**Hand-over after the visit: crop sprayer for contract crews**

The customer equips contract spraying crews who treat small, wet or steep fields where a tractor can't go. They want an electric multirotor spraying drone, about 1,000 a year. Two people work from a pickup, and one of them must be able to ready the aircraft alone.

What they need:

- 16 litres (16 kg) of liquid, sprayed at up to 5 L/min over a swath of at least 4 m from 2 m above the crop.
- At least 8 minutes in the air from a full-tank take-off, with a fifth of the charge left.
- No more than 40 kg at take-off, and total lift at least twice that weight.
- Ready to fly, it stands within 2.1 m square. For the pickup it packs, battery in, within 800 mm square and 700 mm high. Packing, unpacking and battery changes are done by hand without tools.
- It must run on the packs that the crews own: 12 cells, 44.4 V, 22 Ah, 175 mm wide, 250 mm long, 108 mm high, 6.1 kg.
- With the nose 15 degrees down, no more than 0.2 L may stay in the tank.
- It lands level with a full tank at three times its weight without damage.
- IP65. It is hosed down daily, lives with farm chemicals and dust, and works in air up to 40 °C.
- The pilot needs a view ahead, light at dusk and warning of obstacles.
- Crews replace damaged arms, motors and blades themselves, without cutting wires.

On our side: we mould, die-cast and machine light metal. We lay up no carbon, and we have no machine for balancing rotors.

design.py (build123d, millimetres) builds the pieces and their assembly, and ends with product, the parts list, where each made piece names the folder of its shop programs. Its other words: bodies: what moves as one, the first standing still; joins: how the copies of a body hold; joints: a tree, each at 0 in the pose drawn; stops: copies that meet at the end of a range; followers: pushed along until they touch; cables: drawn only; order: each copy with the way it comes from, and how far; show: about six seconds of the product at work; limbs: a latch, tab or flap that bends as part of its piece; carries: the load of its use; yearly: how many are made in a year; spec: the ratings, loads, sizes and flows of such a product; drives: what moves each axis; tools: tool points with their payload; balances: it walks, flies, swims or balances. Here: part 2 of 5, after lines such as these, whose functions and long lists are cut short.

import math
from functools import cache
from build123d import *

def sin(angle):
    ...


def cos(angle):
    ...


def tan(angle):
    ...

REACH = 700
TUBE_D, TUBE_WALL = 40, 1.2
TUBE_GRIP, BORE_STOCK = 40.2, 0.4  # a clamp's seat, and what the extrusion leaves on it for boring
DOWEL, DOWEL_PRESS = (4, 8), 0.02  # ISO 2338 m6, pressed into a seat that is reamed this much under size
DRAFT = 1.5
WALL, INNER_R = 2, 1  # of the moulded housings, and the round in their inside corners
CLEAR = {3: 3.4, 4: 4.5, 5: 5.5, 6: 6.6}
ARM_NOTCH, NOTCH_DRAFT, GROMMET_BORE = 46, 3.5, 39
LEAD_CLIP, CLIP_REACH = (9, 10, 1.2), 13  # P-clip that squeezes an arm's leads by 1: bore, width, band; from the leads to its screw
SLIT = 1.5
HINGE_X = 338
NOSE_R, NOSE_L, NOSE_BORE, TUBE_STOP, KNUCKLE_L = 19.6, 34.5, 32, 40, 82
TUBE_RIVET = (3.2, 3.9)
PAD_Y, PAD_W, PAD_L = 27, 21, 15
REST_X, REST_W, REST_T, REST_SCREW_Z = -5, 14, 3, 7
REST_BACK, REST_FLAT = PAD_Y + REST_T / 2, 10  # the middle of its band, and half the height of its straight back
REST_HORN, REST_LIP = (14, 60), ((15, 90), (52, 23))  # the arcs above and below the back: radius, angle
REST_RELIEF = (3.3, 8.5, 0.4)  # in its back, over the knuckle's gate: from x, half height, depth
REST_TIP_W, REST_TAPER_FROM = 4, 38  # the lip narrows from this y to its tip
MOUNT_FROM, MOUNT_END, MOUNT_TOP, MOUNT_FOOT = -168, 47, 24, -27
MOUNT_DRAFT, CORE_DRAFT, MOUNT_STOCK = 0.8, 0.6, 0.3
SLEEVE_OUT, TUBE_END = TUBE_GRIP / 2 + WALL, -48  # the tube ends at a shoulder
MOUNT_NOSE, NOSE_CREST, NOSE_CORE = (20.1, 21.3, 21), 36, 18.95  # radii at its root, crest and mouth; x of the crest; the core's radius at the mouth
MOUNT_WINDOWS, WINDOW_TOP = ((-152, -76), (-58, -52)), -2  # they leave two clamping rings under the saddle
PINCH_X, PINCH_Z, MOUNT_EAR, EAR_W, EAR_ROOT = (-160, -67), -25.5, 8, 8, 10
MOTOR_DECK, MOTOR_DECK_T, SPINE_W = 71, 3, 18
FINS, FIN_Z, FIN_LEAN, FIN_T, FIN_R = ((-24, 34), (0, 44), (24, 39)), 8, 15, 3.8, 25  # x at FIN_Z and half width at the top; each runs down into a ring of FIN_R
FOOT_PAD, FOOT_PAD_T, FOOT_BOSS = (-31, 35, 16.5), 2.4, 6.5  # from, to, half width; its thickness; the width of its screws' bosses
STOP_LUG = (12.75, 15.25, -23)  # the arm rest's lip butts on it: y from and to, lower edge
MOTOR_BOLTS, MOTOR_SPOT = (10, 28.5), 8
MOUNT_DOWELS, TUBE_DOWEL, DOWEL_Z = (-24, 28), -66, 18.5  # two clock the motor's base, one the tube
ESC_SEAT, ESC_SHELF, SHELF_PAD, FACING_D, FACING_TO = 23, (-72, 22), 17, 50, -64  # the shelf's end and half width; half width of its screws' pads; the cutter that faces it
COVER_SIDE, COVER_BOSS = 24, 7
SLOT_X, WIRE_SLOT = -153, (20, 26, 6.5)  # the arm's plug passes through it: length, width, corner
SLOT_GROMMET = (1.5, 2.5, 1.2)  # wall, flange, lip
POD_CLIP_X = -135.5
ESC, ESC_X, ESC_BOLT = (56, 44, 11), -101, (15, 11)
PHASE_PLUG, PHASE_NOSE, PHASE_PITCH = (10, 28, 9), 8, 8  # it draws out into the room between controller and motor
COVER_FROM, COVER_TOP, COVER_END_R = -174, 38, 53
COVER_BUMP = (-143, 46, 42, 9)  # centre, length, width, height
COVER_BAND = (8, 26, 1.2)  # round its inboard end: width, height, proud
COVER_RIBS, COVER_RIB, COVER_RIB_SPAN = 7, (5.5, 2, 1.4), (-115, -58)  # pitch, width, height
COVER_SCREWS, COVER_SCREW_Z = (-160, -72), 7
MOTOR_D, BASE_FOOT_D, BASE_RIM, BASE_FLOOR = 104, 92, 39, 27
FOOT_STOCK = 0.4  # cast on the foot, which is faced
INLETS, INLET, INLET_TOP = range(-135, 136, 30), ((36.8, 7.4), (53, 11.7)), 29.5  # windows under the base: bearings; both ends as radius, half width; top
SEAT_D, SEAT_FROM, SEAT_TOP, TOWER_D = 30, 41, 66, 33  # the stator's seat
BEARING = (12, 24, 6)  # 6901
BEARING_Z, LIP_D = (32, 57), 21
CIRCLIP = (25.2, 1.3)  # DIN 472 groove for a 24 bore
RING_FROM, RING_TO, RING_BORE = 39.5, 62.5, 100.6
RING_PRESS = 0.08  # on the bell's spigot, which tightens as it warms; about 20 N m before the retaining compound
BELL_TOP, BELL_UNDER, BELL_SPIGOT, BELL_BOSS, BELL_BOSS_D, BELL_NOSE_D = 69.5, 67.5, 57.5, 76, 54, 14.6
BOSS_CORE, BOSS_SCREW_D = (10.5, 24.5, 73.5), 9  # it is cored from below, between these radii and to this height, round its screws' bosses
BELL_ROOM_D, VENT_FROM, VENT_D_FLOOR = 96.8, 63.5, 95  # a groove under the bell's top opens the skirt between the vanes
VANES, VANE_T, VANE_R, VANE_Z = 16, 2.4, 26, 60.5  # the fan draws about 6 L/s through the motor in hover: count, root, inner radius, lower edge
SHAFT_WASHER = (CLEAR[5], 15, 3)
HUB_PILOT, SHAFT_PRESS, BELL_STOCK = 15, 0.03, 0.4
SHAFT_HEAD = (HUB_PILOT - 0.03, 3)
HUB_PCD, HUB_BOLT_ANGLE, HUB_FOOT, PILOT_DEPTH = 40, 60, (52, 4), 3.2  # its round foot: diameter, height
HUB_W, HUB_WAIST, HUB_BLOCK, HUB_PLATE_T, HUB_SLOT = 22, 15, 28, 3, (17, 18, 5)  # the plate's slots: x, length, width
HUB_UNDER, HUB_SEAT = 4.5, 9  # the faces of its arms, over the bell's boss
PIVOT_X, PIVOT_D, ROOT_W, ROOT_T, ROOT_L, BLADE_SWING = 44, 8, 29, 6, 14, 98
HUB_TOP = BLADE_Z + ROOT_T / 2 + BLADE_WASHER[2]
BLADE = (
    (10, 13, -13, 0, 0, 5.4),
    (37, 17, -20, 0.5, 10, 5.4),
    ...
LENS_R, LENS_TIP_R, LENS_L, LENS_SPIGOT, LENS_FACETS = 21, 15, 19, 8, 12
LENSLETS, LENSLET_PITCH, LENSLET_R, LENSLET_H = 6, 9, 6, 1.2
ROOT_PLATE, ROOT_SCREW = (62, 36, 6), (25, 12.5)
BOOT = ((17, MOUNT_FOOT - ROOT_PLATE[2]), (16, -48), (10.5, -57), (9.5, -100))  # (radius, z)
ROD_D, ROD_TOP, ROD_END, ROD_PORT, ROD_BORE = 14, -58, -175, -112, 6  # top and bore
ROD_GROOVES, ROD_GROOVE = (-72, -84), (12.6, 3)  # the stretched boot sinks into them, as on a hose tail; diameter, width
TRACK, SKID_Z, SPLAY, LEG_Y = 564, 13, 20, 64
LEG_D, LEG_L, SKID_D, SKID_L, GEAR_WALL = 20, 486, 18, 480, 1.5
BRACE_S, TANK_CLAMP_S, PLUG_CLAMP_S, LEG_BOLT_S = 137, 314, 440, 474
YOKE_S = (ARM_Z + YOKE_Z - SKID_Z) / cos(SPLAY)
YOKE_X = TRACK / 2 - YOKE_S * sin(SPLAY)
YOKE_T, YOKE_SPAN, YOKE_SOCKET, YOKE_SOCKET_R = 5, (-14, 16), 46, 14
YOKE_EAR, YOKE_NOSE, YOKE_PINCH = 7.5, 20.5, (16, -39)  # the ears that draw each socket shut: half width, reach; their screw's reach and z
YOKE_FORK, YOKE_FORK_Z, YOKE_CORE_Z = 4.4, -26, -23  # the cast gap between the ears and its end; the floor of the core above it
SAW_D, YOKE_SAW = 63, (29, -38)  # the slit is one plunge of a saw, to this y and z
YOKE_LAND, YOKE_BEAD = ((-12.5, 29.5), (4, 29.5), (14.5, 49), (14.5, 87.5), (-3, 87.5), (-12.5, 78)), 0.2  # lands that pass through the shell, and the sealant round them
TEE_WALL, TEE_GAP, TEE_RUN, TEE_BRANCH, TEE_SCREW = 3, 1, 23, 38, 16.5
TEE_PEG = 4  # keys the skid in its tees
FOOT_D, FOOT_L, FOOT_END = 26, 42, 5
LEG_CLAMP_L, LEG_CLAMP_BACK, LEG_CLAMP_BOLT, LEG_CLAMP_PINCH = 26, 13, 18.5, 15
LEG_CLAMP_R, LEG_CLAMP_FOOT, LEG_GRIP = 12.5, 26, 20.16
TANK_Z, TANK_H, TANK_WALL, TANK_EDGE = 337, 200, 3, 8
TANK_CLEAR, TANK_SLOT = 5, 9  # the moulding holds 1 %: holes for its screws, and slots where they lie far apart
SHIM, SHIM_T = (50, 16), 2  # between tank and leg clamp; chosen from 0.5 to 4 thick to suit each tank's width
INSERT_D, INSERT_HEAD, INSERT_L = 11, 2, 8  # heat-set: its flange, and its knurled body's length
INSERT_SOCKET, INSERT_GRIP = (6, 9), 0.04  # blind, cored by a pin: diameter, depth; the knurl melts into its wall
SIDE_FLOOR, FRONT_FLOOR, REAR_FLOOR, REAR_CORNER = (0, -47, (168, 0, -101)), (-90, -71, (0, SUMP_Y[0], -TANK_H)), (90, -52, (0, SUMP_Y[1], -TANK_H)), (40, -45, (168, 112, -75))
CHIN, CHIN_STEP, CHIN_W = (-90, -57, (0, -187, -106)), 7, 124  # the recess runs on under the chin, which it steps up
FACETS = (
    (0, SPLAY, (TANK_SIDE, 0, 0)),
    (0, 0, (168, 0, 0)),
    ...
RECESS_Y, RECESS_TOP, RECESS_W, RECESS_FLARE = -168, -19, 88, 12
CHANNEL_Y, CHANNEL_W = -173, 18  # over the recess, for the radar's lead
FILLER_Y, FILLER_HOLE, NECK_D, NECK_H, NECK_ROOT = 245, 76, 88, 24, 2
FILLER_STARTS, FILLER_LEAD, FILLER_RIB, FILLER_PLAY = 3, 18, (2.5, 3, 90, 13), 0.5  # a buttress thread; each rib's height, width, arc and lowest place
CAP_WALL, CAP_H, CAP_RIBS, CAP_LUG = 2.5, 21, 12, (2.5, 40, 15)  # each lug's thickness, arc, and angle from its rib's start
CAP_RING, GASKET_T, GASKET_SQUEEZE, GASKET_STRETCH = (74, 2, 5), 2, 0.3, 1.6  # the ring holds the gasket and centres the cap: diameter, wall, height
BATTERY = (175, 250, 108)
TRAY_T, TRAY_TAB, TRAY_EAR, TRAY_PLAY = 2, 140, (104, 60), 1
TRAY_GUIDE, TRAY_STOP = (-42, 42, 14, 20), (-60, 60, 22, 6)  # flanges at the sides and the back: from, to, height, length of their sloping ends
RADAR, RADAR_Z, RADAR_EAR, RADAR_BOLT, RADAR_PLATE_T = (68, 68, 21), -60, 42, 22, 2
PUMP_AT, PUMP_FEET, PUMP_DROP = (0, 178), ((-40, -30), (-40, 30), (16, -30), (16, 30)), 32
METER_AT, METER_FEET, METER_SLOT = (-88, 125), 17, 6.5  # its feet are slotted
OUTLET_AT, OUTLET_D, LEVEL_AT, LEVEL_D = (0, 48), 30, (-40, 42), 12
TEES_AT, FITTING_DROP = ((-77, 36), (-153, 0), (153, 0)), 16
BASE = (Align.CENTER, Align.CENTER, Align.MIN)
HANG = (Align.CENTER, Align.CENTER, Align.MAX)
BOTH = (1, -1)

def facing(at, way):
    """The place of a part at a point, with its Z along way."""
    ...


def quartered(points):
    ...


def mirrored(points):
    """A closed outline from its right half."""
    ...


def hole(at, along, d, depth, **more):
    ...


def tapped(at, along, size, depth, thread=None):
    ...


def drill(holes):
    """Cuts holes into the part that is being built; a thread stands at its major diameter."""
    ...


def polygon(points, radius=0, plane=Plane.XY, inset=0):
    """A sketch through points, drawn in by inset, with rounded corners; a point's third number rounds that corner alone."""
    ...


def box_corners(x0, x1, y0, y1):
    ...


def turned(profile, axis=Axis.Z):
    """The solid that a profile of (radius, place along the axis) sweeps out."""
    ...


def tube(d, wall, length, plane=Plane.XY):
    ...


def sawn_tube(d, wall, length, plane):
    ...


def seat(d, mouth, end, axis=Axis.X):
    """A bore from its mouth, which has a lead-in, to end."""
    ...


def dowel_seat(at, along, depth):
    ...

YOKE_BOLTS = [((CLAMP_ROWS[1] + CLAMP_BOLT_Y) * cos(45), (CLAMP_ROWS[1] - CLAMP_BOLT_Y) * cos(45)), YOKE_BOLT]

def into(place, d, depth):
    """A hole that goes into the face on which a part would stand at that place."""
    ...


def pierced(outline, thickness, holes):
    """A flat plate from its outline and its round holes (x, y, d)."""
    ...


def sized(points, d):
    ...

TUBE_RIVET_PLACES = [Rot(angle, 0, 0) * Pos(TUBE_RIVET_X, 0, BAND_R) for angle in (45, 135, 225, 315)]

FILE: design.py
def rest_line():
    """The middle of its band, as (y, z)."""
    with BuildLine(mode=Mode.PRIVATE) as line:
        back = Line((REST_BACK, REST_FLAT), (REST_BACK, -REST_FLAT))
        JernArc(back @ 0, -(back % 0), REST_HORN[0], -REST_HORN[1])
        arc = back
        for radius, angle in REST_LIP:
            arc = JernArc(arc @ 1, arc % 1, radius, angle)
    return line.wire()


REST_TIP = rest_line().vertices().sort_by(Axis.X)[-1]


def moulded_arm_rest():
    """A C that takes the neighbouring pod when the arms are folded. Its lip springs down under the motor mount's round nose, and rises past the middle, against the stop lug."""
    with BuildPart() as rest:
        with BuildSketch(Plane.YZ):
            with BuildLine():
                add(rest_line())
                offset(amount=REST_T / 2)
            make_face()
        extrude(amount=REST_W / 2, both=True, taper=0.6)
        seen_from_above = [(REST_W / 2 + 1, 0), (REST_W / 2 + 1, REST_TAPER_FROM), (REST_TIP_W / 2, REST_TIP.X + REST_T)]
        extrude(polygon(mirrored(seen_from_above)), 40, both=True, mode=Mode.INTERSECT)
        start, half, depth = REST_RELIEF
        extrude(polygon(box_corners(PAD_Y - 1, PAD_Y + depth, -half, half), plane=Plane.YZ.offset(start)), REST_W / 2, taper=-1, mode=Mode.SUBTRACT)
    return rest.part


ARM_REST_HOLES = [hole((0, PAD_Y + REST_T, side * REST_SCREW_Z), (0, -1, 0), CLEAR[3], REST_T + 1) for side in BOTH]


def make_arm_rest():
    with BuildPart() as rest:
        add(moulded_arm_rest())
        drill(ARM_REST_HOLES)
    return rest.part


# ---------------------------------------------------------------- Pod

ARM_TUBE_FROM = HINGE_X + TUBE_STOP - REACH


def wire_slot(z=0, grow=0):
    length, width, corner = WIRE_SLOT
    with BuildSketch(Plane.XY.offset(z)) as slot:
        RectangleRounded(length + 2 * grow, width + 2 * grow, corner + grow)
    return slot.sketch


def make_slot_grommet():
    """Lines the slot through motor mount and tube, and its lip hooks under the tube's wall. It stretches over the arm's plug."""
    wall, flange, lip = SLOT_GROMMET
    bore, length = TUBE_D / 2 - TUBE_WALL, 2 * WIRE_SLOT[0]
    with BuildPart() as grommet:
        extrude(wire_slot(grow=lip), ESC_SEAT)
        Cylinder(bore, length, rotation=(0, 90, 0), mode=Mode.INTERSECT)
        extrude(wire_slot(), ESC_SEAT)
        extrude(wire_slot(ESC_SEAT, flange), wall)
        Cylinder(bore - WALL, length, rotation=(0, 90, 0), mode=Mode.SUBTRACT)
        extrude(wire_slot(grow=-wall), ESC_SEAT + wall, mode=Mode.SUBTRACT)
    return grommet.part


ARM_TUBE_HOLES = [
    *[into(Pos(HINGE_X - REACH, 0, 0) * place * Pos(0, 0, -2), TUBE_RIVET[0] + 0.1, 4) for place in TUBE_RIVET_PLACES],
    hole((TUBE_DOWEL, 0, TUBE_D / 2), (0, 0, -1), DOWEL[0] + 0.1, 4),
]


def make_arm_tube():
    with BuildPart() as arm:
        add(sawn_tube(TUBE_D, TUBE_WALL, TUBE_END - ARM_TUBE_FROM, Plane.YZ.offset(ARM_TUBE_FROM)))
        extrude(Pos(SLOT_X, 0) * wire_slot(), ESC_SEAT, mode=Mode.SUBTRACT)
        drill(ARM_TUBE_HOLES)
    return arm.part


def cover_side(z):
    return COVER_SIDE - (z - COVER_SCREW_Z) * tan(DRAFT)


def cover_screws(out):
    return [facing((x, side * COVER_SIDE, COVER_SCREW_Z), (0, side * cos(DRAFT), sin(DRAFT))) * Pos(0, 0, out) for x in COVER_SCREWS for side in BOTH]


def cover_body(wall=0):
    side = cover_side(-wall) + WALL - wall
    centre, length, width, height = COVER_BUMP
    with BuildPart() as body:
        extrude(polygon(box_corners(COVER_FROM + wall, -30 + wall, -side, side), 5 - wall, Plane.XY.offset(-wall)), COVER_TOP, taper=DRAFT)
        fillet(body.edges().group_by(Axis.Z)[-1], 3 - wall)
        with BuildSketch(Plane.XY.offset(COVER_TOP - wall)):
            with Locations((centre, 0)):
                RectangleRounded(length + 6 - 1.4 * wall, width - 1.4 * wall, 6 - wall)
        with BuildSketch(Plane.XY.offset(COVER_TOP + height - wall)):
            with Locations((centre, 0)):
                RectangleRounded(length - 8 - 1.4 * wall, width - 3 - 1.4 * wall, 4 - wall)
        loft()
        fillet(body.edges().group_by(Axis.Z)[-1], INNER_R + WALL - wall)
    return body.part


def cover_openings():
    """The arch over the tube, and the end that follows the motor."""
    with BuildPart() as openings:
        with Locations((COVER_FROM, 0, -1)):
            Cylinder(TUBE_D / 2 + 1.5, 8, rotation=(0, 90, 0))
        with Locations((0, 0, -2)):
            Cone(COVER_END_R + 2.5, COVER_END_R, COVER_TOP + 4, align=BASE)
    return openings.part


def moulded_controller_cover():
    with BuildPart() as cover:
        add(cover_body())
        width, height, proud = COVER_BAND
        side = cover_side(0) + WALL + proud
        extrude(polygon(box_corners(COVER_FROM - proud, COVER_FROM + width, -side, side), 4), height, taper=DRAFT)
        with BuildSketch(Plane.XY.offset(COVER_TOP)):
            with Locations((sum(COVER_RIB_SPAN) / 2, 0)):
                with GridLocations(0, COVER_RIB[0], 1, COVER_RIBS):
                    SlotOverall(COVER_RIB_SPAN[1] - COVER_RIB_SPAN[0], COVER_RIB[1])
        extrude(amount=COVER_RIB[2], taper=10)
        add(cover_body(WALL), mode=Mode.SUBTRACT)
        add(cover_openings(), mode=Mode.SUBTRACT)
    return cover.part


COVER_HOLES = [into(place, CLEAR[3], WALL + 1) for place in cover_screws(WALL)]


def make_controller_cover():
    with BuildPart() as cover:
        add(moulded_controller_cover())
        drill(COVER_HOLES)
    return cover.part


ESC_BOLTS = [(ESC_X + side * ESC_BOLT[0], side * ESC_BOLT[1]) for side in BOTH]
ROOT_SCREWS = [(side * ROOT_SCREW[0], side * ROOT_SCREW[1]) for side in BOTH]
PINCHES = [facing((x, MOUNT_EAR, PINCH_Z), (0, 1, 0)) for x in PINCH_X]
MOTOR_SEAT = MOUNT_TOP - MOTOR_DECK_T


def drafted(outline, half, draft=MOUNT_DRAFT):
    """A feature of the mount, drawn in its parting plane as (x, z) and drafted to both sides."""
    return extrude(outline, half, both=True, taper=draft, mode=Mode.PRIVATE)


def rib(x0, x1, z0, z1, half, radius=0.8):
    return drafted(polygon(box_corners(x0, x1, z0, z1), radius, Plane.XZ), half)


def with_stock(z, half):
    """The height at the parting of a cast face that is milled to z."""
    return z + math.copysign(MOUNT_STOCK + half * tan(MOUNT_DRAFT), z)


def mount_fin(x, half):
    """It leans outboard toward its foot, and its edge slants from the motor's rim in to the nose."""
    top, foot = with_stock(MOUNT_TOP, MOTOR_DECK / 2), MOUNT_FOOT + 1
    upper, lower = (x + (FIN_Z - z) * tan(FIN_LEAN) for z in (top, foot))
    shoulder = Vector(half, MOUNT_TOP - WALL)
    touch = math.degrees(math.atan2(shoulder.Y, half) - math.acos(FIN_R / shoulder.length))
    with BuildPart() as fin:
        with BuildSketch(Plane.YZ):
            with BuildLine():
                Polyline((0, top), (half, top), shoulder, (FIN_R * cos(touch), FIN_R * sin(touch)))
                CenterArc((0, 0), FIN_R, touch, -55 - touch)
                Polyline((FIN_R * cos(55), -FIN_R * sin(55)), (FIN_R * cos(55) - 1, foot), (0, foot), (0, top))
            make_face()
            mirror(about=Plane.YZ)
        extrude(amount=MOTOR_DECK, both=True)
        add(drafted(polygon([(lower - FIN_T / 2, foot), (lower + FIN_T / 2, foot), (upper + FIN_T / 2, top), (upper - FIN_T / 2, top)], plane=Plane.XZ), half + 1), mode=Mode.INTERSECT)
    return fin.part


def mount_cores():
    """The two slides: one forms the tube's seat, the other the nose."""
    mouth, meet = TUBE_GRIP / 2 - MOUNT_STOCK, TUBE_END - 0.5
    return [turned([(0, end), (r, end), (r - abs(end - meet) * tan(CORE_DRAFT), meet), (0, meet)], Axis.X) for r, end in ((mouth, MOUNT_FROM), (NOSE_CORE, MOUNT_END))]


@cache
def cast_motor_mount():
    """Parted upright along the arm: a saddle with the controller's shelf and two clamping rings, then the finned nose under the motor's deck."""
    (root, crest, mouth), (shelf_end, shelf_half), (pad_from, pad_to, pad_half) = MOUNT_NOSE, ESC_SHELF, FOOT_PAD
    shelf, deck, foot = with_stock(ESC_SEAT, shelf_half), with_stock(MOUNT_TOP, MOTOR_DECK / 2), with_stock(MOUNT_FOOT, pad_half)
    collar, lug_from, lug_to, lug_foot = TUBE_END + 3, *STOP_LUG
    with BuildPart() as mount:
        add(turned([(0, MOUNT_FROM), (SLEEVE_OUT - 0.4, MOUNT_FROM), (SLEEVE_OUT, MOUNT_FROM + 0.4), (SLEEVE_OUT + 0.2, collar - 1, 1), (root, collar + 1.5, 2), (crest, NOSE_CREST), (mouth, MOUNT_END), (0, MOUNT_END)], Axis.X))
        for start, end in MOUNT_WINDOWS:
            add(drafted(polygon(box_corners(start, end, MOUNT_FOOT - 5, WINDOW_TOP), 2.5, Plane.XZ), SLEEVE_OUT + 1, -MOUNT_DRAFT), mode=Mode.SUBTRACT)
        add(rib(MOUNT_FROM + 1, shelf_end, ESC_SEAT - WALL - 0.2, shelf, shelf_half))
        add(rib(MOUNT_FROM + 1.5, 0, TUBE_D / 3, shelf - 0.1, SPINE_W / 2))
        for start, end in ((MOUNT_FROM + 2, POD_CLIP_X + 4), *((x - 3.2, x + 3.2) for x, _ in ESC_BOLTS)):
            add(rib(start, end, TUBE_D / 4, ESC_SEAT - 1, SHELF_PAD))
        with Locations(*cover_screws(0)):
            Cone(COVER_BOSS / 2 + 0.5, COVER_BOSS / 2, 8, align=HANG)
        with BuildPart(mode=Mode.PRIVATE) as motor_deck:
            add(rib(-MOTOR_DECK, MOTOR_DECK, MOTOR_SEAT - MOUNT_STOCK - MOTOR_DECK / 2 * tan(MOUNT_DRAFT), deck, MOTOR_DECK / 2 + 1))
            add(rib(-MOTOR_DECK, MOTOR_DECK, TUBE_D / 3, MOUNT_TOP - 1, SPINE_W / 2))
            Cylinder(MOTOR_DECK / 2, 2 * MOTOR_DECK, mode=Mode.INTERSECT)
        add(motor_deck.part)
        for x, half in FINS:
            add(mount_fin(x, half))
        add(rib(pad_from, pad_to + 0.6, foot, MOUNT_FOOT + FOOT_PAD_T, pad_half))
        for x, _ in ROOT_SCREWS:
            add(rib(x - FOOT_BOSS / 2, x + FOOT_BOSS / 2, MOUNT_FOOT + 1, -TUBE_D / 4, pad_half - 0.5))
        for x in PINCH_X:
            add(drafted(polygon([(x - EAR_ROOT / 2, -TUBE_D / 3), (x - EAR_W / 2, PINCH_Z - 4.5, 3.5), (x + EAR_W / 2, PINCH_Z - 4.5, 3.5), (x + EAR_ROOT / 2, -TUBE_D / 3)], plane=Plane.XZ), MOUNT_EAR))
        extrude(polygon(box_corners(lug_from, lug_to, lug_foot, -TUBE_D / 3), 1, Plane.YZ.offset(NOSE_CREST)), MOUNT_END - NOSE_CREST - 0.5, taper=MOUNT_DRAFT)
        add(mount_cores(), mode=Mode.SUBTRACT)
    return mount.part


MOTOR_MOUNT_HOLES = [
    *[into(place, CLEAR[4], MOUNT_EAR - SLIT / 2) for place in PINCHES],
    *[tapped((x, -MOUNT_EAR, PINCH_Z), (0, 1, 0), 4, MOUNT_EAR + 2.5) for x in PINCH_X],
    *[tapped((x, y, MOUNT_FOOT), (0, 0, 1), 3, 9.5, 8.2) for x, y in ROOT_SCREWS],
    *[hole((x, y, MOUNT_TOP), (0, 0, -1), CLEAR[4], MOTOR_DECK_T + 0.5) for x, y in quartered([MOTOR_BOLTS])],
    *[dowel_seat((x, 0, MOUNT_TOP), (0, 0, -1), 8) for x in MOUNT_DOWELS],
    dowel_seat((TUBE_DOWEL, 0, ESC_SEAT), (0, 0, -1), 6),
    *[tapped(place.position, -Plane(place).z_dir, 3, 9) for place in cover_screws(0)],
    *[tapped((x, y, ESC_SEAT), (0, 0, -1), 3, 11) for x, y in ESC_BOLTS],
    tapped((POD_CLIP_X, CLIP_REACH, ESC_SEAT), (0, 0, -1), 4, 12),
]


def make_motor_mount():
    """It clamps the tube, carries the motor and the nozzle, and takes the controller's heat."""
    with BuildPart() as mount:
        add(cast_motor_mount())
        add(seat(TUBE_GRIP, MOUNT_FROM, TUBE_END), mode=Mode.SUBTRACT)
        split(bisect_by=Plane.XY.offset(MOUNT_TOP), keep=Keep.BOTTOM)
        with BuildSketch(Plane.XY.offset(ESC_SEAT)):
            with Locations(((MOUNT_FROM + FACING_TO) / 2, 0)):
                SlotCenterToCenter(FACING_TO - MOUNT_FROM, FACING_D)
        extrude(amount=2, mode=Mode.SUBTRACT)
        extrude(Pos(SLOT_X, 0) * wire_slot(), ESC_SEAT, mode=Mode.SUBTRACT)
        with Locations((0, 0, MOUNT_FOOT)):
            Box(MOTOR_DECK + 4, MOTOR_DECK, 2, align=HANG, mode=Mode.SUBTRACT)
        with Locations(*[(x, y, MOTOR_SEAT) for x, y in quartered([MOTOR_BOLTS])]):
            Cylinder(MOTOR_SPOT / 2, 2, align=HANG, mode=Mode.SUBTRACT)
        with Locations((MOUNT_FROM, 0, 0)):
            Box(sum(MOUNT_WINDOWS[1]) / 2 - MOUNT_FROM, SLIT, 40, align=(Align.MIN, Align.CENTER, Align.MAX), mode=Mode.SUBTRACT)
        drill(MOTOR_MOUNT_HOLES)
    return mount.part


CAST_FOOT = MOUNT_TOP - FOOT_STOCK
BASE_OUTSIDE = [(BASE_FOOT_D / 2, CAST_FOOT), (MOTOR_D / 2 - 0.2, BASE_RIM - 6), (MOTOR_D / 2, BASE_RIM)]
BASE_BOSS_TOP = 34


def phase_notch():
    with BuildPart() as notch:
        extrude(polygon(mirrored([(PHASE_PITCH + 3, BASE_FLOOR), (PHASE_PITCH + 4, BASE_RIM + 1)]), plane=Plane.YZ.offset(-MOTOR_D / 2 - 1)), 11)
    return notch.part


def base_inlets():
    """They pass through the floor's edge and the foot of the wall, so that each is open beside the mount."""
    corners = [(r, side * half) for side in BOTH for r, half in INLET[::side]]
    with BuildPart() as inlets:
        for bearing in INLETS:
            extrude(polygon(corners, 2, Plane.XY.offset(CAST_FOOT)).rotate(Axis.Z, bearing), INLET_TOP - CAST_FOOT, taper=4)
    return inlets.part


def cast_motor_base():
    """A dish with the bearing tower in its middle, with stock on the foot, in the bore and on the stator's seat."""
    r, bore = MOTOR_D / 2, BEARING[1] / 2
    dish = [(r - 2, BASE_RIM), (r - 2.4, BASE_RIM - 5, 3), (BASE_FOOT_D / 2 - 1, BASE_FLOOR, 2), (TOWER_D / 2 + 0.7, BASE_FLOOR, 2)]
    tower = [(TOWER_D / 2, SEAT_FROM + 0.5), (SEAT_D / 2 + 0.9, SEAT_FROM + 0.5), (SEAT_D / 2 + 0.3, SEAT_TOP), (bore - 0.3, SEAT_TOP), (bore - 1.3, BEARING_Z[0] + 0.5), (LIP_D / 2, BEARING_Z[0] + 0.5), (LIP_D / 2 - 0.5, CAST_FOOT)]
    with BuildPart() as base:
        add(turned([*BASE_OUTSIDE, *dish, *tower]))
        with Locations(*[(x, y, BASE_FLOOR) for x, y in quartered([MOTOR_BOLTS])]):
            add(turned([(0, 0), (5.5, 0), (4.4, 1.1, 1.5), (4, BASE_BOSS_TOP - BASE_FLOOR), (0, BASE_BOSS_TOP - BASE_FLOOR)]))
        add(base_inlets(), mode=Mode.SUBTRACT)
        add(phase_notch(), mode=Mode.SUBTRACT)
    return base.part


MOTOR_BASE_HOLES = [
    *[tapped((x, y, MOUNT_TOP), (0, 0, 1), 4, BASE_BOSS_TOP - MOUNT_TOP + 3) for x, y in quartered([MOTOR_BOLTS])],
    *[hole((x, 0, MOUNT_TOP), (0, 0, 1), DOWEL[0] + 0.1, BASE_FLOOR - MOUNT_TOP + 2) for x in MOUNT_DOWELS],
]
CIRCLIP_Z = BEARING_Z[1] + BEARING[2]
BEARING_BORE = [(BEARING[1] / 2 + 0.3, SEAT_TOP), (BEARING[1] / 2, SEAT_TOP - 0.3), (BEARING[1] / 2, BEARING_Z[0])]
STATOR_SEAT = [(SEAT_D / 2 - 0.53, SEAT_TOP), (SEAT_D / 2 - 0.03, SEAT_TOP - 0.5), (SEAT_D / 2 - 0.03, SEAT_FROM)]  # room for the adhesive


def make_motor_base():
    with BuildPart() as base:
        add(cast_motor_base())
        cut = [(0, BEARING_Z[0]), *reversed(BEARING_BORE), *STATOR_SEAT, (20, SEAT_FROM), (20, SEAT_TOP + 2), (0, SEAT_TOP + 2)]
        add(turned(cut), mode=Mode.SUBTRACT)
        with Locations((0, 0, CIRCLIP_Z)):
            Cylinder(CIRCLIP[0] / 2, CIRCLIP[1], align=BASE, mode=Mode.SUBTRACT)
        split(bisect_by=Plane.XY.offset(MOUNT_TOP))
        drill(MOTOR_BASE_HOLES)
    return base.part


# The two spacers are faced to one length, so that the end screw clamps the inner rings and not the balls; outside and bore
SPACER_L = BEARING_Z[1] - BEARING_Z[0] - BEARING[2]
OUTER_SPACER, INNER_SPACER = (BEARING[1] - 0.1, 21), (15.5, BEARING[0] + 0.1)


def spacer(outside, bore):
    with BuildPart() as ring:
        add(tube(outside, (outside - bore) / 2, SPACER_L))
        chamfer(ring.edges().filter_by(GeomType.CIRCLE).group_by(SortBy.RADIUS)[-1], 0.3)
    return ring.part


def make_bearing_spacer():
    return spacer(*OUTER_SPACER)


def make_shaft_spacer():
    return spacer(*INNER_SPACER)


HUB_BOLTS = quartered([(HUB_PCD / 2 * cos(HUB_BOLT_ANGLE), HUB_PCD / 2 * sin(HUB_BOLT_ANGLE))])
BELL_SPIGOT_R = (RING_BORE + RING_PRESS) / 2


def boss_core():
    inner, outer, top = BOSS_CORE
    with BuildPart() as core:
        add(turned([(inner, BELL_UNDER), (outer, BELL_UNDER), (outer - 0.5, top, 1), (inner + 0.5, top, 1)]))
        with Locations(*[(x, y, BELL_UNDER) for x, y in HUB_BOLTS]):
            Cone(BOSS_SCREW_D / 2, BOSS_SCREW_D / 2 + 0.5, top - BELL_UNDER, align=BASE, mode=Mode.SUBTRACT)
    return core.part


def cast_bell():
    """Parted at its underside, with stock on rim, spigot, nose and boss, and in the bore."""
    r, spigot, boss = MOTOR_D / 2, BELL_SPIGOT_R + BELL_STOCK, BELL_BOSS + BELL_STOCK
    top = [(r + 0.3, RING_TO - 0.4), (r + 0.5, BELL_UNDER), (r + 0.4, BELL_TOP - 1.3), (r - 1, BELL_TOP), (BELL_BOSS_D / 2 + 0.3, BELL_TOP, 1.5), (BELL_BOSS_D / 2, boss), (BEARING[0] / 2 - 0.3, boss), (BEARING[0] / 2 - 0.7, BELL_UNDER)]
    nose = [(BEARING[0] / 2 - 0.4, CIRCLIP_Z - 0.4), (BELL_NOSE_D / 2, CIRCLIP_Z - 0.4), (BELL_NOSE_D / 2 + 0.4, BELL_UNDER, 0.8)]
    rim = [(BELL_ROOM_D / 2 - 0.6, BELL_UNDER), (BELL_ROOM_D / 2, BELL_SPIGOT), (spigot - 0.2, BELL_SPIGOT), (spigot, RING_TO - 0.4)]
    with BuildPart() as bell:
        add(turned([*top, *nose, *rim]))
        with BuildSketch(Plane.XY.offset(BELL_UNDER)):
            with PolarLocations(VANE_R, VANES):
                SlotOverall(RING_BORE / 2 - VANE_R, VANE_T, align=(Align.MIN, Align.CENTER))
        extrude(amount=VANE_Z - BELL_UNDER, taper=3)
        fillet([edge for edge in bell.edges().filter_by_position(Axis.Z, BELL_UNDER, BELL_UNDER) if VANE_R - 1 < math.hypot(edge.center().X, edge.center().Y) < BELL_ROOM_D / 2 - 1 and edge.length < RING_BORE / 2], 0.8)
        add(boss_core(), mode=Mode.SUBTRACT)
    return bell.part


BELL_HOLES = [tapped((x, y, BELL_BOSS), (0, 0, -1), 4, BELL_BOSS - BELL_UNDER + 3) for x, y in HUB_BOLTS]
BELL_SPIGOT_PROFILE = [(BELL_SPIGOT_R - 0.4, BELL_SPIGOT), (BELL_SPIGOT_R, BELL_SPIGOT + 0.4), (BELL_SPIGOT_R, RING_TO), (MOTOR_D / 2, RING_TO), (MOTOR_D / 2, BELL_TOP - 0.6)]


def make_bell():
    """Its vanes carry the spigot on which the magnet ring is pressed."""
    bore = BEARING[0] / 2
    with BuildPart() as bell:
        add(cast_bell())
        add(turned([*BELL_SPIGOT_PROFILE, (MOTOR_D / 2 + 1, BELL_TOP), (MOTOR_D / 2 + 1, BELL_SPIGOT)]), mode=Mode.SUBTRACT)
        add(turned(box_corners(VENT_D_FLOOR / 2, MOTOR_D, VENT_FROM, BELL_UNDER)), mode=Mode.SUBTRACT)
        add(turned([(0, CIRCLIP_Z - 1), (10, CIRCLIP_Z - 1), (10, CIRCLIP_Z), (bore, CIRCLIP_Z), (bore, BELL_BOSS - 0.3), (bore + 0.3, BELL_BOSS), (0, BELL_BOSS)]), mode=Mode.SUBTRACT)
        with Locations((0, 0, BELL_BOSS)):
            Cylinder(BELL_BOSS_D, 1, align=BASE, mode=Mode.SUBTRACT)
        drill(BELL_HOLES)
    return bell.part


SHAFT_END, SHAFT_TAP = BEARING_Z[0] + 0.6, (5, 11, 14)  # it ends inside the lower bearing; size, thread, drilled


def shaft_profile(stock=0):
    journal, press, head = BEARING[0] / 2 + stock, (BEARING[0] + SHAFT_PRESS) / 2 + stock, SHAFT_HEAD[0] / 2 + stock
    top = BELL_BOSS + SHAFT_HEAD[1]
    return [(journal - 0.5, SHAFT_END), (journal, SHAFT_END + 0.5), (journal, CIRCLIP_Z), (press, CIRCLIP_Z + 0.5), (press, BELL_BOSS), (head, BELL_BOSS), (head, top - 0.5), (head - 0.5, top)]


def make_rotor_shaft():
    with BuildPart() as shaft:
        add(turned([(0, SHAFT_END), *shaft_profile(), (0, BELL_BOSS + SHAFT_HEAD[1])]))
        drill([tapped((0, 0, SHAFT_END), (0, 0, 1), SHAFT_TAP[0], SHAFT_TAP[2], SHAFT_TAP[1])])
    return shaft.part


def make_shaft_washer():
    """An end cap, thick enough to bridge the bearing's bore under the screw's full preload."""
    return make_washer(*SHAFT_WASHER)


def hub_outline():
    """A round end about each pivot, and hollow flanks between."""
    end, waist = HUB_W / 2, HUB_WAIST / 2
    flank = (PIVOT_X ** 2 + waist ** 2 - end ** 2) / (2 * (end - waist))
    share = flank / (flank + end)
    x, y = PIVOT_X * share, (flank + waist) * (1 - share)
    with BuildSketch() as outline:
        with BuildLine():
            for side in BOTH:
                ThreePointArc((-x, side * y), (0, side * waist), (x, side * y))
                ThreePointArc((side * x, y), (side * (PIVOT_X + end), 0), (side * x, -y))
        make_face()
    return outline.sketch


HUB_PIVOTS, PIVOT_HOLE = [(-PIVOT_X, 0), (PIVOT_X, 0)], PIVOT_D + 0.1


def make_hub():
    """A waisted bar on a round foot. The block in its middle spaces the plate and stops the blades."""
    with BuildPart() as hub:
        with Locations((0, 0, HUB_UNDER)):
            add(pierced(hub_outline(), HUB_TOP - BELL_BOSS - HUB_UNDER, sized(HUB_PIVOTS, PIVOT_HOLE)))
        with BuildSketch():
            add(hub_outline())
            Circle(HUB_FOOT[0] / 2, mode=Mode.INTERSECT)
        extrude(amount=HUB_UNDER)
        with BuildSketch() as foot:
            Circle(HUB_FOOT[0] / 2)
            with Locations(*HUB_BOLTS):
                Circle(CLEAR[4] / 2, mode=Mode.SUBTRACT)
        extrude(foot.sketch, HUB_FOOT[1])
        add(seat(HUB_PILOT, 0, PILOT_DEPTH, Axis.Z), mode=Mode.SUBTRACT)
        with Locations(*[(side * (HUB_BLOCK + 20), 0, HUB_SEAT) for side in BOTH]):
            Box(40, 40, 20, align=BASE, mode=Mode.SUBTRACT)
    return hub.part


def make_hub_plate():
    x, length, width = HUB_SLOT
    with BuildSketch() as outline:
        add(hub_outline())
        with Locations((-x, 0), (x, 0)):
            SlotOverall(length, width, mode=Mode.SUBTRACT)
    return pierced(outline.sketch, HUB_PLATE_T, sized(HUB_PIVOTS, PIVOT_D + 0.3))


# The aerofoil: place along the chord from the leading edge, then thickness and camber as shares of the greatest thickness
AEROFOIL = ((0, 0, 0), (0.04, 0.4, 0.15), (0.13, 0.76, 0.41), (0.3, 1, 0.67), (0.55, 0.86, 0.67), (0.8, 0.48, 0.39), (1, 0, 0))
EDGE_LAND = 0.8


def mean_line(span, lead, trail, rise, angle, thickness):
    """Points (y, z) halfway between the faces; the camber runs out toward the root."""
    camber = (thickness - EDGE_LAND) * min(1, (span - BLADE[0][0]) / 50)
    across = [lead + (trail - lead) * along for along, _, _ in AEROFOIL]
    return [(y, rise + y * tan(angle) + camber * share) for y, (_, _, share) in zip(across, AEROFOIL)]

def blade_section(span, *sizes):
    middle = mean_line(span, *sizes)
    halves = [(EDGE_LAND + share * (sizes[-1] - EDGE_LAND)) / 2 for _, share, _ in AEROFOIL]
    with BuildLine(mode=Mode.PRIVATE) as outline:
        for side in BOTH:
            Spline(*((span, y, z + side * half) for (y, z), half in zip(middle, halves)))
        for y, z in (middle[0], middle[-1]):
            Line((span, y, z + EDGE_LAND / 2), (span, y, z - EDGE_LAND / 2))
    return Face(outline.wire())


@cache
def make_blade_ccw():
    """The two blades of a propeller are paired by weight to 0.1 g, and each rotor is balanced with them"""
    with BuildPart() as blade:
        loft([blade_section(*row) for row in BLADE])
        with BuildSketch():
            with Locations((ROOT_L / 2, 0)):
                SlotCenterToCenter(ROOT_L, ROOT_W)
        extrude(amount=ROOT_T / 2, both=True, taper=2)
        Cylinder(PIVOT_D / 2 + 0.1, ROOT_T, mode=Mode.SUBTRACT)
    return blade.part


def make_blade_cw():
    with BuildPart() as blade:
        add(mirror(make_blade_ccw(), Plane.XZ, mode=Mode.PRIVATE))
    return blade.part


LENS_BORE = NOSE_CORE - 0.3  # bedded in silicone


def lens_room():
    return turned([(0, -LENS_SPIGOT), (LENS_BORE - 1.6, -LENS_SPIGOT), (LENS_BORE - 1.8, 4), (LENS_TIP_R - 2.6, LENS_L - WALL), (0, LENS_L - WALL)], Axis.X)


def make_lamp_lens():
    """Origin on the end of the motor mount's nose."""
    with BuildPart() as lens:
        for x, radius, turn in ((0, LENS_R, 0), (LENS_L * 0.45, LENS_R - 1.5, 0), (LENS_L, LENS_TIP_R, 0)):
            with BuildSketch(Plane.YZ.offset(x)):
                RegularPolygon(radius, LENS_FACETS, rotation=turn)
        loft(ruled=True)
        with Locations(Plane.YZ.offset(LENS_L + LENSLET_H - LENSLET_R)):
            Sphere(LENSLET_R)
            with PolarLocations(LENSLET_PITCH, LENSLETS):
                Sphere(LENSLET_R)
        add(turned([(0, -LENS_SPIGOT), (LENS_BORE - 0.1, -LENS_SPIGOT), (LENS_BORE, 0), (0, 0)], Axis.X))
        add(lens_room(), mode=Mode.SUBTRACT)
    return lens.part


def rod_root_room():
    socket = ROD_D / 2 - 0.5
    return turned([(0, MOUNT_FOOT), (13.5, MOUNT_FOOT), (12.5, BOOT[1][1] + 2), (7, ROD_TOP + 3), (0, ROD_TOP + 3)]) + turned([(0, ROD_TOP), (socket, ROD_TOP), (socket + 0.35, BOOT[-1][1]), (0, BOOT[-1][1])])


def make_rod_root():
    """A polyurethane boot that gives when the nozzle strikes the crop."""
    with BuildPart() as root:
        with BuildSketch(Plane.XY.offset(MOUNT_FOOT)):
            RectangleRounded(ROOT_PLATE[0], ROOT_PLATE[1], 6)
        extrude(amount=-ROOT_PLATE[2], taper=3)
        add(turned([(0, BOOT[0][1]), *BOOT, (0, BOOT[-1][1])]))
        add(rod_root_room(), mode=Mode.SUBTRACT)
        with Locations(*[(x, y, MOUNT_FOOT) for x, y in ROOT_SCREWS]):
            Cylinder(2.1, ROOT_PLATE[2], align=HANG, mode=Mode.SUBTRACT)
    return root.part


ROD_DEPTH, ROD_THREAD = ROD_PORT - ROD_END - 1, (10, 1, 12)  # M10 x 1 for the nozzle body; it and the hose elbow go in with thread sealant
ROD_HOLES = [tapped((-ROD_D / 2, 0, ROD_PORT), (1, 0, 0), 5, 8.5)]
NOZZLE_SEAT = hole((0, 0, ROD_END), (0, 0, 1), ROD_THREAD[0] - ROD_THREAD[1], ROD_THREAD[2] + 3, tap=ROD_THREAD[0], tap_depth=ROD_THREAD[2])


def make_drop_rod():
    with BuildPart() as rod:
        with Locations((0, 0, ROD_END)):
            Cylinder(ROD_D / 2, ROD_TOP - ROD_END, align=BASE)
        chamfer(rod.edges().filter_by(GeomType.CIRCLE), 0.5)
        for z in ROD_GROOVES:
            add(tube(ROD_D + 2, (ROD_D + 2 - ROD_GROOVE[0]) / 2, ROD_GROOVE[1], Plane.XY.offset(z)), mode=Mode.SUBTRACT)
        drill([NOZZLE_SEAT, hole((0, 0, ROD_END), (0, 0, 1), ROD_BORE, ROD_DEPTH), *ROD_HOLES])
    return rod.part


# ---------------------------------------------------------------- Landing gear

LEG_HOLES = [hole((LEG_D / 2, 0, LEG_BOLT_S), (-1, 0, 0), CLEAR[4], LEG_D + 1), hole((0, LEG_D / 2, TANK_CLAMP_S), (0, -1, 0), DOWEL[0] + 0.1, 4)]
SKID_HOLES = [hole((SKID_D / 2, end * LEG_Y, 0), (-1, 0, 0), TEE_PEG, SKID_D + 1) for end in BOTH]
BRACE_L = 2 * LEG_Y - LEG_D


def make_leg():
    with BuildPart() as leg:
        add(sawn_tube(LEG_D, GEAR_WALL, LEG_L, Plane.XY.offset(SKID_D / 2)))
        drill(LEG_HOLES)
    return leg.part


def make_skid():
    with BuildPart() as skid:
        add(tube(SKID_D, GEAR_WALL, SKID_L, Plane.XZ.offset(-SKID_L / 2)))
        drill(SKID_HOLES)
    return skid.part


def make_brace():
    return tube(SKID_D, GEAR_WALL, BRACE_L, Plane.XZ.offset(-BRACE_L / 2))


YOKE_FACE = Plane.XY.rotated((0, SPLAY, 0)).offset(-YOKE_BEAD)  # the face under the shell; the yoke's Z runs up the legs
YOKE_STOP = SKID_D / 2 + LEG_L - YOKE_S
YOKE_SEATS = [Location(YOKE_FACE) * facing((x - YOKE_X, side * y, -YOKE_T), (0, 0, -1)) for x, y in YOKE_BOLTS for side in BOTH]


def yoke_socket_r(z):
    return YOKE_SOCKET_R + (z + 10) * tan(DRAFT)


def yoke_cores():
    mouth = LEG_GRIP / 2 - 0.3
    with BuildPart() as cores:
        with Locations(*[(0, side * LEG_Y, 0) for side in BOTH]):
            add(turned([(0, -YOKE_SOCKET), (mouth, -YOKE_SOCKET), (mouth - 1, YOKE_STOP - 0.5), (8.2, YOKE_STOP - 0.5), (7.5, 8), (0, 8)]))
        split(bisect_by=YOKE_FACE.offset(WALL + YOKE_BEAD), keep=Keep.BOTTOM)
    return cores.part


def yoke_ear_cores():
    """They lighten the ears from above, and the slits end in them."""
    with BuildPart() as cores:
        with Locations(*[(0, side * (LEG_Y - YOKE_PINCH[0]), YOKE_CORE_Z) for side in BOTH]):
            add(turned([(0, 0), (2.9, 0, 1.2), (4, 5 - YOKE_CORE_Z), (0, 5 - YOKE_CORE_Z)]))
    return cores.part


def cast_leg_yoke():
    """Its two lands bear on the bottom plate, so that no plastic lies in the bolted joint."""
    near, far = YOKE_SPAN
    end = YOKE_BOLTS[0][1] + 8
    with BuildPart() as yoke:
        outline = [(near, -end + 10), (-4, -end), (far, -end), (far, -LEG_Y + 16), (6, -26), (6, 26), (far, LEG_Y - 16), (far, end), (-4, end), (near, end - 10)]
        extrude(polygon([(x * 1.03, y) for x, y in outline], 4, Plane.XY.offset(8)), 22, dir=(0, 0, -1), taper=DRAFT)
        split(bisect_by=YOKE_FACE.offset(-YOKE_T))
        with Locations(*[(0, side * LEG_Y, -YOKE_SOCKET) for side in BOTH]):
            Cone(yoke_socket_r(-YOKE_SOCKET), yoke_socket_r(6), YOKE_SOCKET + 6, align=BASE)
        for side in BOTH:
            ear = box_corners(-YOKE_EAR, YOKE_EAR, side * (LEG_Y - YOKE_NOSE), side * (LEG_Y - LEG_D / 4))
            extrude(polygon(ear, 2, Plane.XY.offset(-YOKE_SOCKET)), YOKE_SOCKET + 6, taper=-DRAFT)
            fork = box_corners(-YOKE_FORK / 2, YOKE_FORK / 2, side * (LEG_Y - YOKE_NOSE - 5), side * (LEG_Y - yoke_socket_r(-YOKE_SOCKET)))
            extrude(polygon(fork, 1.5, Plane.XY.offset(-YOKE_SOCKET)), YOKE_SOCKET + YOKE_FORK_Z, taper=2, mode=Mode.SUBTRACT)
        split(bisect_by=YOKE_FACE, keep=Keep.BOTTOM)
        for side in BOTH:
            extrude(polygon([(x, side * y) for x, y in YOKE_LAND], 3, YOKE_FACE), WALL + YOKE_BEAD, dir=YOKE_FACE.z_dir, taper=SPLAY + 3)
        add(yoke_cores(), mode=Mode.SUBTRACT)
        add(yoke_ear_cores(), mode=Mode.SUBTRACT)
    return yoke.part


YOKE_BOLT_Z = LEG_BOLT_S - YOKE_S
YOKE_PINCH_X = YOKE_EAR + (YOKE_SOCKET + YOKE_PINCH[1]) * tan(DRAFT)
YOKE_PINCHES = [facing((YOKE_PINCH_X, side * (LEG_Y - YOKE_PINCH[0]), YOKE_PINCH[1]), (cos(DRAFT), 0, -sin(DRAFT))) for side in (-1, 1)]
YOKE_HOLES = [
    *[into(place, CLEAR[4], YOKE_T + WALL + 2) for place in YOKE_SEATS],
    *[hole((yoke_socket_r(YOKE_BOLT_Z), side * LEG_Y, YOKE_BOLT_Z), (-1, 0, 0), CLEAR[4], 2 * YOKE_SOCKET_R) for side in BOTH],
    *[into(place, CLEAR[4], YOKE_PINCH_X - SLIT / 2) for place in YOKE_PINCHES],
    *[tapped((place * Pos(0, 0, -2 * YOKE_PINCH_X)).position, Plane(place).z_dir, 4, YOKE_PINCH_X + 2.5) for place in YOKE_PINCHES],
]


def make_leg_yoke():
    """Each socket is a slit clamp; the bolt through the leg only backs it up."""
    with BuildPart() as yoke:
        add(cast_leg_yoke())
        with Locations(*[(0, side * LEG_Y, 0) for side in BOTH]):
            add(seat(LEG_GRIP, -YOKE_SOCKET, YOKE_STOP, Axis.Z), mode=Mode.SUBTRACT)
        with Locations(*[(0, side * YOKE_SAW[0], YOKE_SAW[1]) for side in BOTH]):
            Cylinder(SAW_D / 2, SLIT, rotation=(0, 90, 0), mode=Mode.SUBTRACT)
        drill(YOKE_HOLES)
    return yoke.part


TEE_SEAT, TEE_BOSS, TEE_GRIP = 4.5, 10.5, 0.06


def tee_bores(run_d, branch_d):
    with BuildPart() as bores:
        Cylinder((run_d - TEE_GRIP) / 2, 4 * TEE_RUN, rotation=(0, 90, 0))
        Cylinder((branch_d - TEE_GRIP) / 2, 2 * TEE_BRANCH, rotation=(-90, 0, 0), align=BASE)
        with Locations((-TEE_SCREW, TEE_SCREW)):
            Cone(1.45, 1.35, TEE_BOSS - 1.2, align=BASE)
    return bores.part


def tee_half(run_d, branch_d):
    """One of two like halves: the run lies along X, the branch along Y. Each has one screw's seat and the other's boss."""
    with BuildPart() as half:
        Cylinder(run_d / 2 + TEE_WALL, 2 * TEE_RUN + 2, rotation=(0, 90, 0))
        Cylinder(branch_d / 2 + TEE_WALL - 0.2 * (branch_d > run_d), TEE_BRANCH + 1, rotation=(-90, 0, 0), align=BASE)
        extrude(polygon(mirrored([(TEE_SCREW + 5.5, 5), (TEE_SCREW + 5.5, TEE_SCREW + 3), (6, TEE_SCREW + 17)]), 3), TEE_SEAT, taper=2)
        with Locations((-TEE_SCREW, TEE_SCREW)):
            Cone(4, 3.7, TEE_BOSS, align=BASE)
        extrude(polygon(box_corners(-TEE_RUN, TEE_RUN, -20, TEE_BRANCH), plane=Plane.XY.offset(TEE_GAP / 2)), 20, taper=2, mode=Mode.INTERSECT)
        add(tee_bores(run_d, branch_d), mode=Mode.SUBTRACT)
        with Locations((TEE_SCREW, TEE_SCREW)):
            Cone(1.85, 1.95, TEE_SEAT, align=BASE, mode=Mode.SUBTRACT)
    return half.part


def make_skid_tee():
    with BuildPart() as half:
        add(tee_half(SKID_D, LEG_D))
        with Locations((0, 0, SKID_D / 2 - GEAR_WALL - 0.5)):
            Cone(TEE_PEG / 2 - 0.2, TEE_PEG / 2 - 0.1, GEAR_WALL + 2, align=BASE)
    return half.part


def make_brace_tee():
    return tee_half(LEG_D, SKID_D)


def foot_room():
    return turned([(0, 0), (SKID_D / 2 - 0.2, 0), (SKID_D / 2 - 0.2, FOOT_L - FOOT_END), (0, FOOT_L - FOOT_END)])


def make_foot():
    r = FOOT_D / 2
    with BuildPart() as foot:
        add(turned([(0, 0), (r - 2, 0), (r, 6), (r, 15), (r - 0.7, 16.5), (r, 18), (r, 26), (r - 0.7, 27.5), (r, 29), (r, FOOT_L), (0, FOOT_L)]))
        fillet(foot.edges().group_by(Axis.Z)[-1], 4)
        add(foot_room(), mode=Mode.SUBTRACT)
    return foot.part


LEG_CLAMP_EAR, LEG_CLAMP_T, LEG_CLAMP_NOSE = 6, 3, LEG_CLAMP_PINCH + 4


def leg_clamp_section():
    with BuildSketch() as section:
        Circle(LEG_CLAMP_R)
        add(polygon(box_corners(-LEG_CLAMP_BACK, LEG_CLAMP_T - LEG_CLAMP_BACK, -LEG_CLAMP_FOOT, LEG_CLAMP_FOOT), 1))
        add(polygon([(-11, -11), (-4, -11), (-4, 11), (-11, 11)]))
        add(polygon(box_corners(8, LEG_CLAMP_NOSE, -LEG_CLAMP_EAR, LEG_CLAMP_EAR), 1.5))
        Circle(LEG_GRIP / 2 - BORE_STOCK, mode=Mode.SUBTRACT)
    return section.sketch


def leg_clamp_slots():
    with BuildSketch(Plane.YZ.offset(-LEG_CLAMP_BACK)) as slots:
        with GridLocations(2 * LEG_CLAMP_BOLT, 0, 2, 1):
            SlotOverall(TANK_SLOT, TANK_CLEAR)
    return slots.sketch


LEG_CLAMP_HOLES = [
    hole((LEG_CLAMP_PINCH, -LEG_CLAMP_EAR, 0), (0, 1, 0), CLEAR[4], LEG_CLAMP_EAR - SLIT / 2),
    tapped((LEG_CLAMP_PINCH, LEG_CLAMP_EAR, 0), (0, -1, 0), 4, LEG_CLAMP_EAR + 2.5),
    dowel_seat((0, LEG_CLAMP_R, 0), (0, -1, 0), 6),
]


def make_leg_clamp():
    with BuildPart() as clamp:
        extrude(leg_clamp_section(), LEG_CLAMP_L / 2, both=True)
        add(seat(LEG_GRIP, LEG_CLAMP_L / 2, -LEG_CLAMP_L / 2, Axis.Z), mode=Mode.SUBTRACT)
        Box(LEG_CLAMP_NOSE, SLIT, LEG_CLAMP_L, align=(Align.MIN, Align.CENTER, Align.CENTER), mode=Mode.SUBTRACT)
        extrude(leg_clamp_slots(), LEG_CLAMP_T, mode=Mode.SUBTRACT)
        drill(LEG_CLAMP_HOLES)
    return clamp.part


def make_tank_shim():
    """A comb that drops over the two screws once they are started."""
    with BuildPart() as shim:
        with BuildSketch():
            RectangleRounded(*SHIM, 2)
            with Locations(*[(side * LEG_CLAMP_BOLT, -SHIM[1] / 2) for side in BOTH]):
                SlotCenterToCenter(SHIM[1], TANK_CLEAR, rotation=90, mode=Mode.SUBTRACT)
        extrude(amount=SHIM_T)
    return shim.part


# ---------------------------------------------------------------- Tank

TANK = Pos(0, 0, TANK_Z)
SIDES = [Rot(0, 0, turn) * Pos(TRACK / 2, 0, SKID_Z) * Rot(0, -SPLAY, 0) for turn in (0, 180)]
LEGS = [side * Pos(0, y, 0) for side in SIDES for y in (-LEG_Y, LEG_Y)]


def outward(bearing, lean, side):
    return Vector(side * cos(bearing) * cos(lean), sin(bearing) * cos(lean), sin(lean))


def faceted(facets, inset):
    """The solid that lies behind the facets and their mirror images."""
    with BuildPart() as body:
        Box(800, 800, 800)
        for bearing, lean, (x, y, z) in facets:
            for side in BOTH if abs(lean) < 90 and abs(bearing) != 90 else (1,):
                split(bisect_by=Plane((side * x, y, z), z_dir=outward(bearing, lean, side)).offset(-inset), keep=Keep.BOTTOM)
    return body.part


@cache
def tank_hull(wall=0):
    """The facets, drawn in by the radius of their edges and grown again."""
    return offset(faceted([*FACETS, (0, 90, (0, 0, 0)), (0, -90, (0, 0, -TANK_H))], TANK_EDGE), TANK_EDGE - wall, mode=Mode.PRIVATE)


def radar_recess(wall=0):
    mouth, channel = (RECESS_W / 2, RECESS_Y, RECESS_TOP), (CHANNEL_W / 2, CHANNEL_Y, 0)
    _, lean, (_, y, z) = CHIN
    step = (CHIN_W / 2, y + CHIN_STEP * cos(lean), z - CHIN_STEP * sin(lean))
    with BuildPart() as recess:
        for facets in ([(90, 0, mouth), (15, RECESS_FLARE, mouth), (90, 75, mouth)], [(90, 0, channel), (15, 3, channel)], [(90, -lean, step), (8, RECESS_FLARE, step)]):
            offset(faceted(facets, 4), 4 + wall, mode=Mode.ADD)
    return recess.part


def filler_helix(section, arc, start=0):
    """One stretch on each start of the filler's thread; section is (radius, height over the rib's underside)."""
    low = FILLER_RIB[3] + FILLER_LEAD * start / 360
    with BuildPart() as stretch:
        with BuildLine():
            Helix(FILLER_LEAD, FILLER_LEAD * arc / 360, NECK_D / 2)
        sweep(polygon(section, plane=Plane.XZ), is_frenet=True)
    return [Pos(0, 0, low) * Rot(0, 0, start + 360 * n / FILLER_STARTS) * stretch.part for n in range(FILLER_STARTS)]


def filler_neck(wall=0):
    r, (high, width, arc, _) = NECK_D / 2 - wall, FILLER_RIB
    root = NECK_ROOT + wall
    with BuildPart() as neck:
        add(turned([(0, -wall - 1), (r + root + 0.5, -wall - 1), (r + root + 0.5, -wall), (r, -wall, root), (r, NECK_H - wall, 0.5 + 0.5 * (not wall)), (0, NECK_H - wall)]))
        if not wall:
            add(filler_helix([(r - 1, 0), (r + high, 0), (r + high, width - 1), (r - 1, width + 0.4)], arc))
    return Pos(0, FILLER_Y) * neck.part


@cache
def tank_body(wall=0):
    with BuildPart() as body:
        add(tank_hull(wall))
        add(radar_recess(wall), mode=Mode.SUBTRACT)
        add(filler_neck(wall))
    return body.part


def under(facet, x, y, heading):
    """The place on a facet of the floor at (x, y); its Z points into the tank, its Y toward heading."""
    bearing, lean, (px, py, pz) = facet
    out = outward(bearing, lean, math.copysign(1, x))
    z = pz - (abs(out.X) * (abs(x) - px) + out.Y * (y - py)) / out.Z
    return Location(Plane((x, y, z), x_dir=out.cross(Vector(heading)), z_dir=-out))


FLIP = Rot(180, 0, 0)
PUMP_SEAT, METER_SEAT = under(REAR_FLOOR, *PUMP_AT, (1, 0, 0)), under(REAR_CORNER, *METER_AT, (0, 1, 0))
TEE_SEATS = [under(SIDE_FLOOR, x, y, (toward, 0, 0)) for (x, y), toward in zip(TEES_AT, (-1, 1, -1))]
SIDE_INSERTS = [TANK.inverse() * leg * facing((-LEG_CLAMP_BACK - SHIM_T - INSERT_HEAD, side * LEG_CLAMP_BOLT, TANK_CLAMP_S), (1, 0, 0)) for leg in LEGS for side in BOTH]
TRAY_BOLTS = [(0, -TRAY_TAB), *quartered([TRAY_EAR])]
TRAY_INSERTS = [Pos(x, y, 0) for x, y in TRAY_BOLTS]
RADAR_INSERTS = [facing((side * RADAR_EAR, RECESS_Y, RADAR_Z), (0, -1, 0)) for side in BOTH]
PUMP_INSERTS = [PUMP_SEAT * Pos(x, y) * FLIP for x, y in PUMP_FEET]
METER_INSERTS = [METER_SEAT * Pos(side * METER_FEET, 0) * FLIP for side in BOTH]
TEE_INSERTS = [place * FLIP for place in TEE_SEATS]
INSERTS = [*SIDE_INSERTS, *TRAY_INSERTS, *RADAR_INSERTS, *PUMP_INSERTS, *METER_INSERTS, *TEE_INSERTS]
TANK_HOLES = [hole((*place, -TANK_H), (0, 0, 1), d, TANK_WALL + 2) for place, d in ((OUTLET_AT, OUTLET_D), (LEVEL_AT, LEVEL_D))]


def insert_socket():
    """Origin in the tank's skin, with Z outward."""
    d, depth = INSERT_SOCKET
    return turned([(0, 0), (d / 2, 0), (d / 2, -depth), (0, -depth)])


def moulded_tank():
    """The wall runs unbroken round the blind sockets of the inserts."""
    r, end = INSERT_SOCKET[0] / 2 + TANK_WALL, -INSERT_SOCKET[1] - TANK_WALL
    boss = turned([(0, -1), (r, -1), (r, end, TANK_WALL), (0, end)])
    with BuildPart() as tank:
        add(tank_body())
        add(tank_body(TANK_WALL) - [place * boss for place in INSERTS], mode=Mode.SUBTRACT)
        with Locations(*INSERTS):
            add(insert_socket(), mode=Mode.SUBTRACT)
    return tank.part


def make_tank():
    with BuildPart() as tank:
        add(moulded_tank())
        with Locations((0, FILLER_Y, NECK_H)):
            Cylinder(FILLER_HOLE / 2, TANK_WALL + 1, align=HANG, mode=Mode.SUBTRACT)
        drill(TANK_HOLES)
    return tank.part


VENT_D = 6
CAP_CROWN = NECK_H + GASKET_T - GASKET_SQUEEZE  # its underside, over the roof
CAP_MOUTH = CAP_CROWN + CAP_WALL - CAP_H
CAP_LUG_R, CAP_BORE_R = NECK_D / 2 + FILLER_PLAY, NECK_D / 2 + FILLER_RIB[0] + FILLER_PLAY


def cap_windows():
    """The mould reaches through the crown to form the top of each lug; the windows lie outside the gasket."""
    _, arc, start = CAP_LUG
    foot, top = FILLER_RIB[3] + FILLER_LEAD * start / 360 - 0.35, CAP_CROWN + CAP_WALL + 1
    with BuildPart() as window:
        add(turned([(CAP_LUG_R, foot), (CAP_BORE_R + 0.2, foot), (CAP_BORE_R + 0.5, top), (CAP_LUG_R - 0.9, top)]))
        sector = [(0, 0), (NECK_D, 0), (NECK_D * cos(arc), NECK_D * sin(arc))]
        extrude(polygon(sector, plane=Plane.XY.offset(foot)), top - foot, taper=-NOTCH_DRAFT, mode=Mode.INTERSECT)
    return [Rot(0, 0, start + 360 * n / FILLER_STARTS) * window.part for n in range(FILLER_STARTS)]


def cap_room():
    d, wall, high = CAP_RING
    ring = [(d / 2, CAP_CROWN), (d / 2 - 0.1, CAP_CROWN - high), (d / 2 - wall + 0.3, CAP_CROWN - high), (d / 2 - wall, CAP_CROWN, 0.8)]
    return turned([(0, CAP_MOUTH), (CAP_BORE_R + 0.3, CAP_MOUTH), (CAP_BORE_R, CAP_CROWN, 0.8), *ring, (0, CAP_CROWN)])


def make_tank_cap():
    """Origin in the tank's roof. Three lugs run under the neck's ribs, and a quarter turn frees them."""
    r, top = CAP_BORE_R + CAP_WALL, CAP_CROWN + CAP_WALL
    thick, arc, start = CAP_LUG
    with BuildPart() as cap:
        add(turned([(0, top), (r, top, 1.5), (r + 0.4, CAP_MOUTH), (0, CAP_MOUTH)]))
        with BuildSketch(Plane.XY.offset(CAP_MOUTH)):
            with PolarLocations(r + 1, CAP_RIBS):
                RectangleRounded(7, 2.6, 1.2)
        extrude(amount=CAP_H - 2, taper=1)
        add(cap_room(), mode=Mode.SUBTRACT)
        add(cap_windows(), mode=Mode.SUBTRACT)
        add(filler_helix(box_corners(CAP_LUG_R, CAP_BORE_R + 1, -thick - 0.1, -0.1), arc, start))
        with Locations((0, 0, CAP_CROWN)):
            Cylinder(VENT_D / 2, CAP_WALL, align=BASE, mode=Mode.SUBTRACT)
    return cap.part


def make_cap_gasket():
    """Stretched over the cap's ring."""
    bore = CAP_RING[0] - GASKET_STRETCH
    return tube(NECK_D - 1, (NECK_D - 1 - bore) / 2, GASKET_T)


TRAY_BEND = TRAY_T  # inside radius
TRAY_BASE = [size / 2 + TRAY_PLAY - TRAY_BEND for size in BATTERY[:2]]
# Each flange: the turn that brings it from +X to its edge, that edge's distance from the middle, then its sizes
TRAY_FLANGES = [(0, TRAY_BASE[0], *TRAY_GUIDE), (180, TRAY_BASE[0], *TRAY_GUIDE), (90, TRAY_BASE[1], *TRAY_STOP)]
RUNNER_FACE = -BATTERY[1] / 2 - TRAY_PLAY
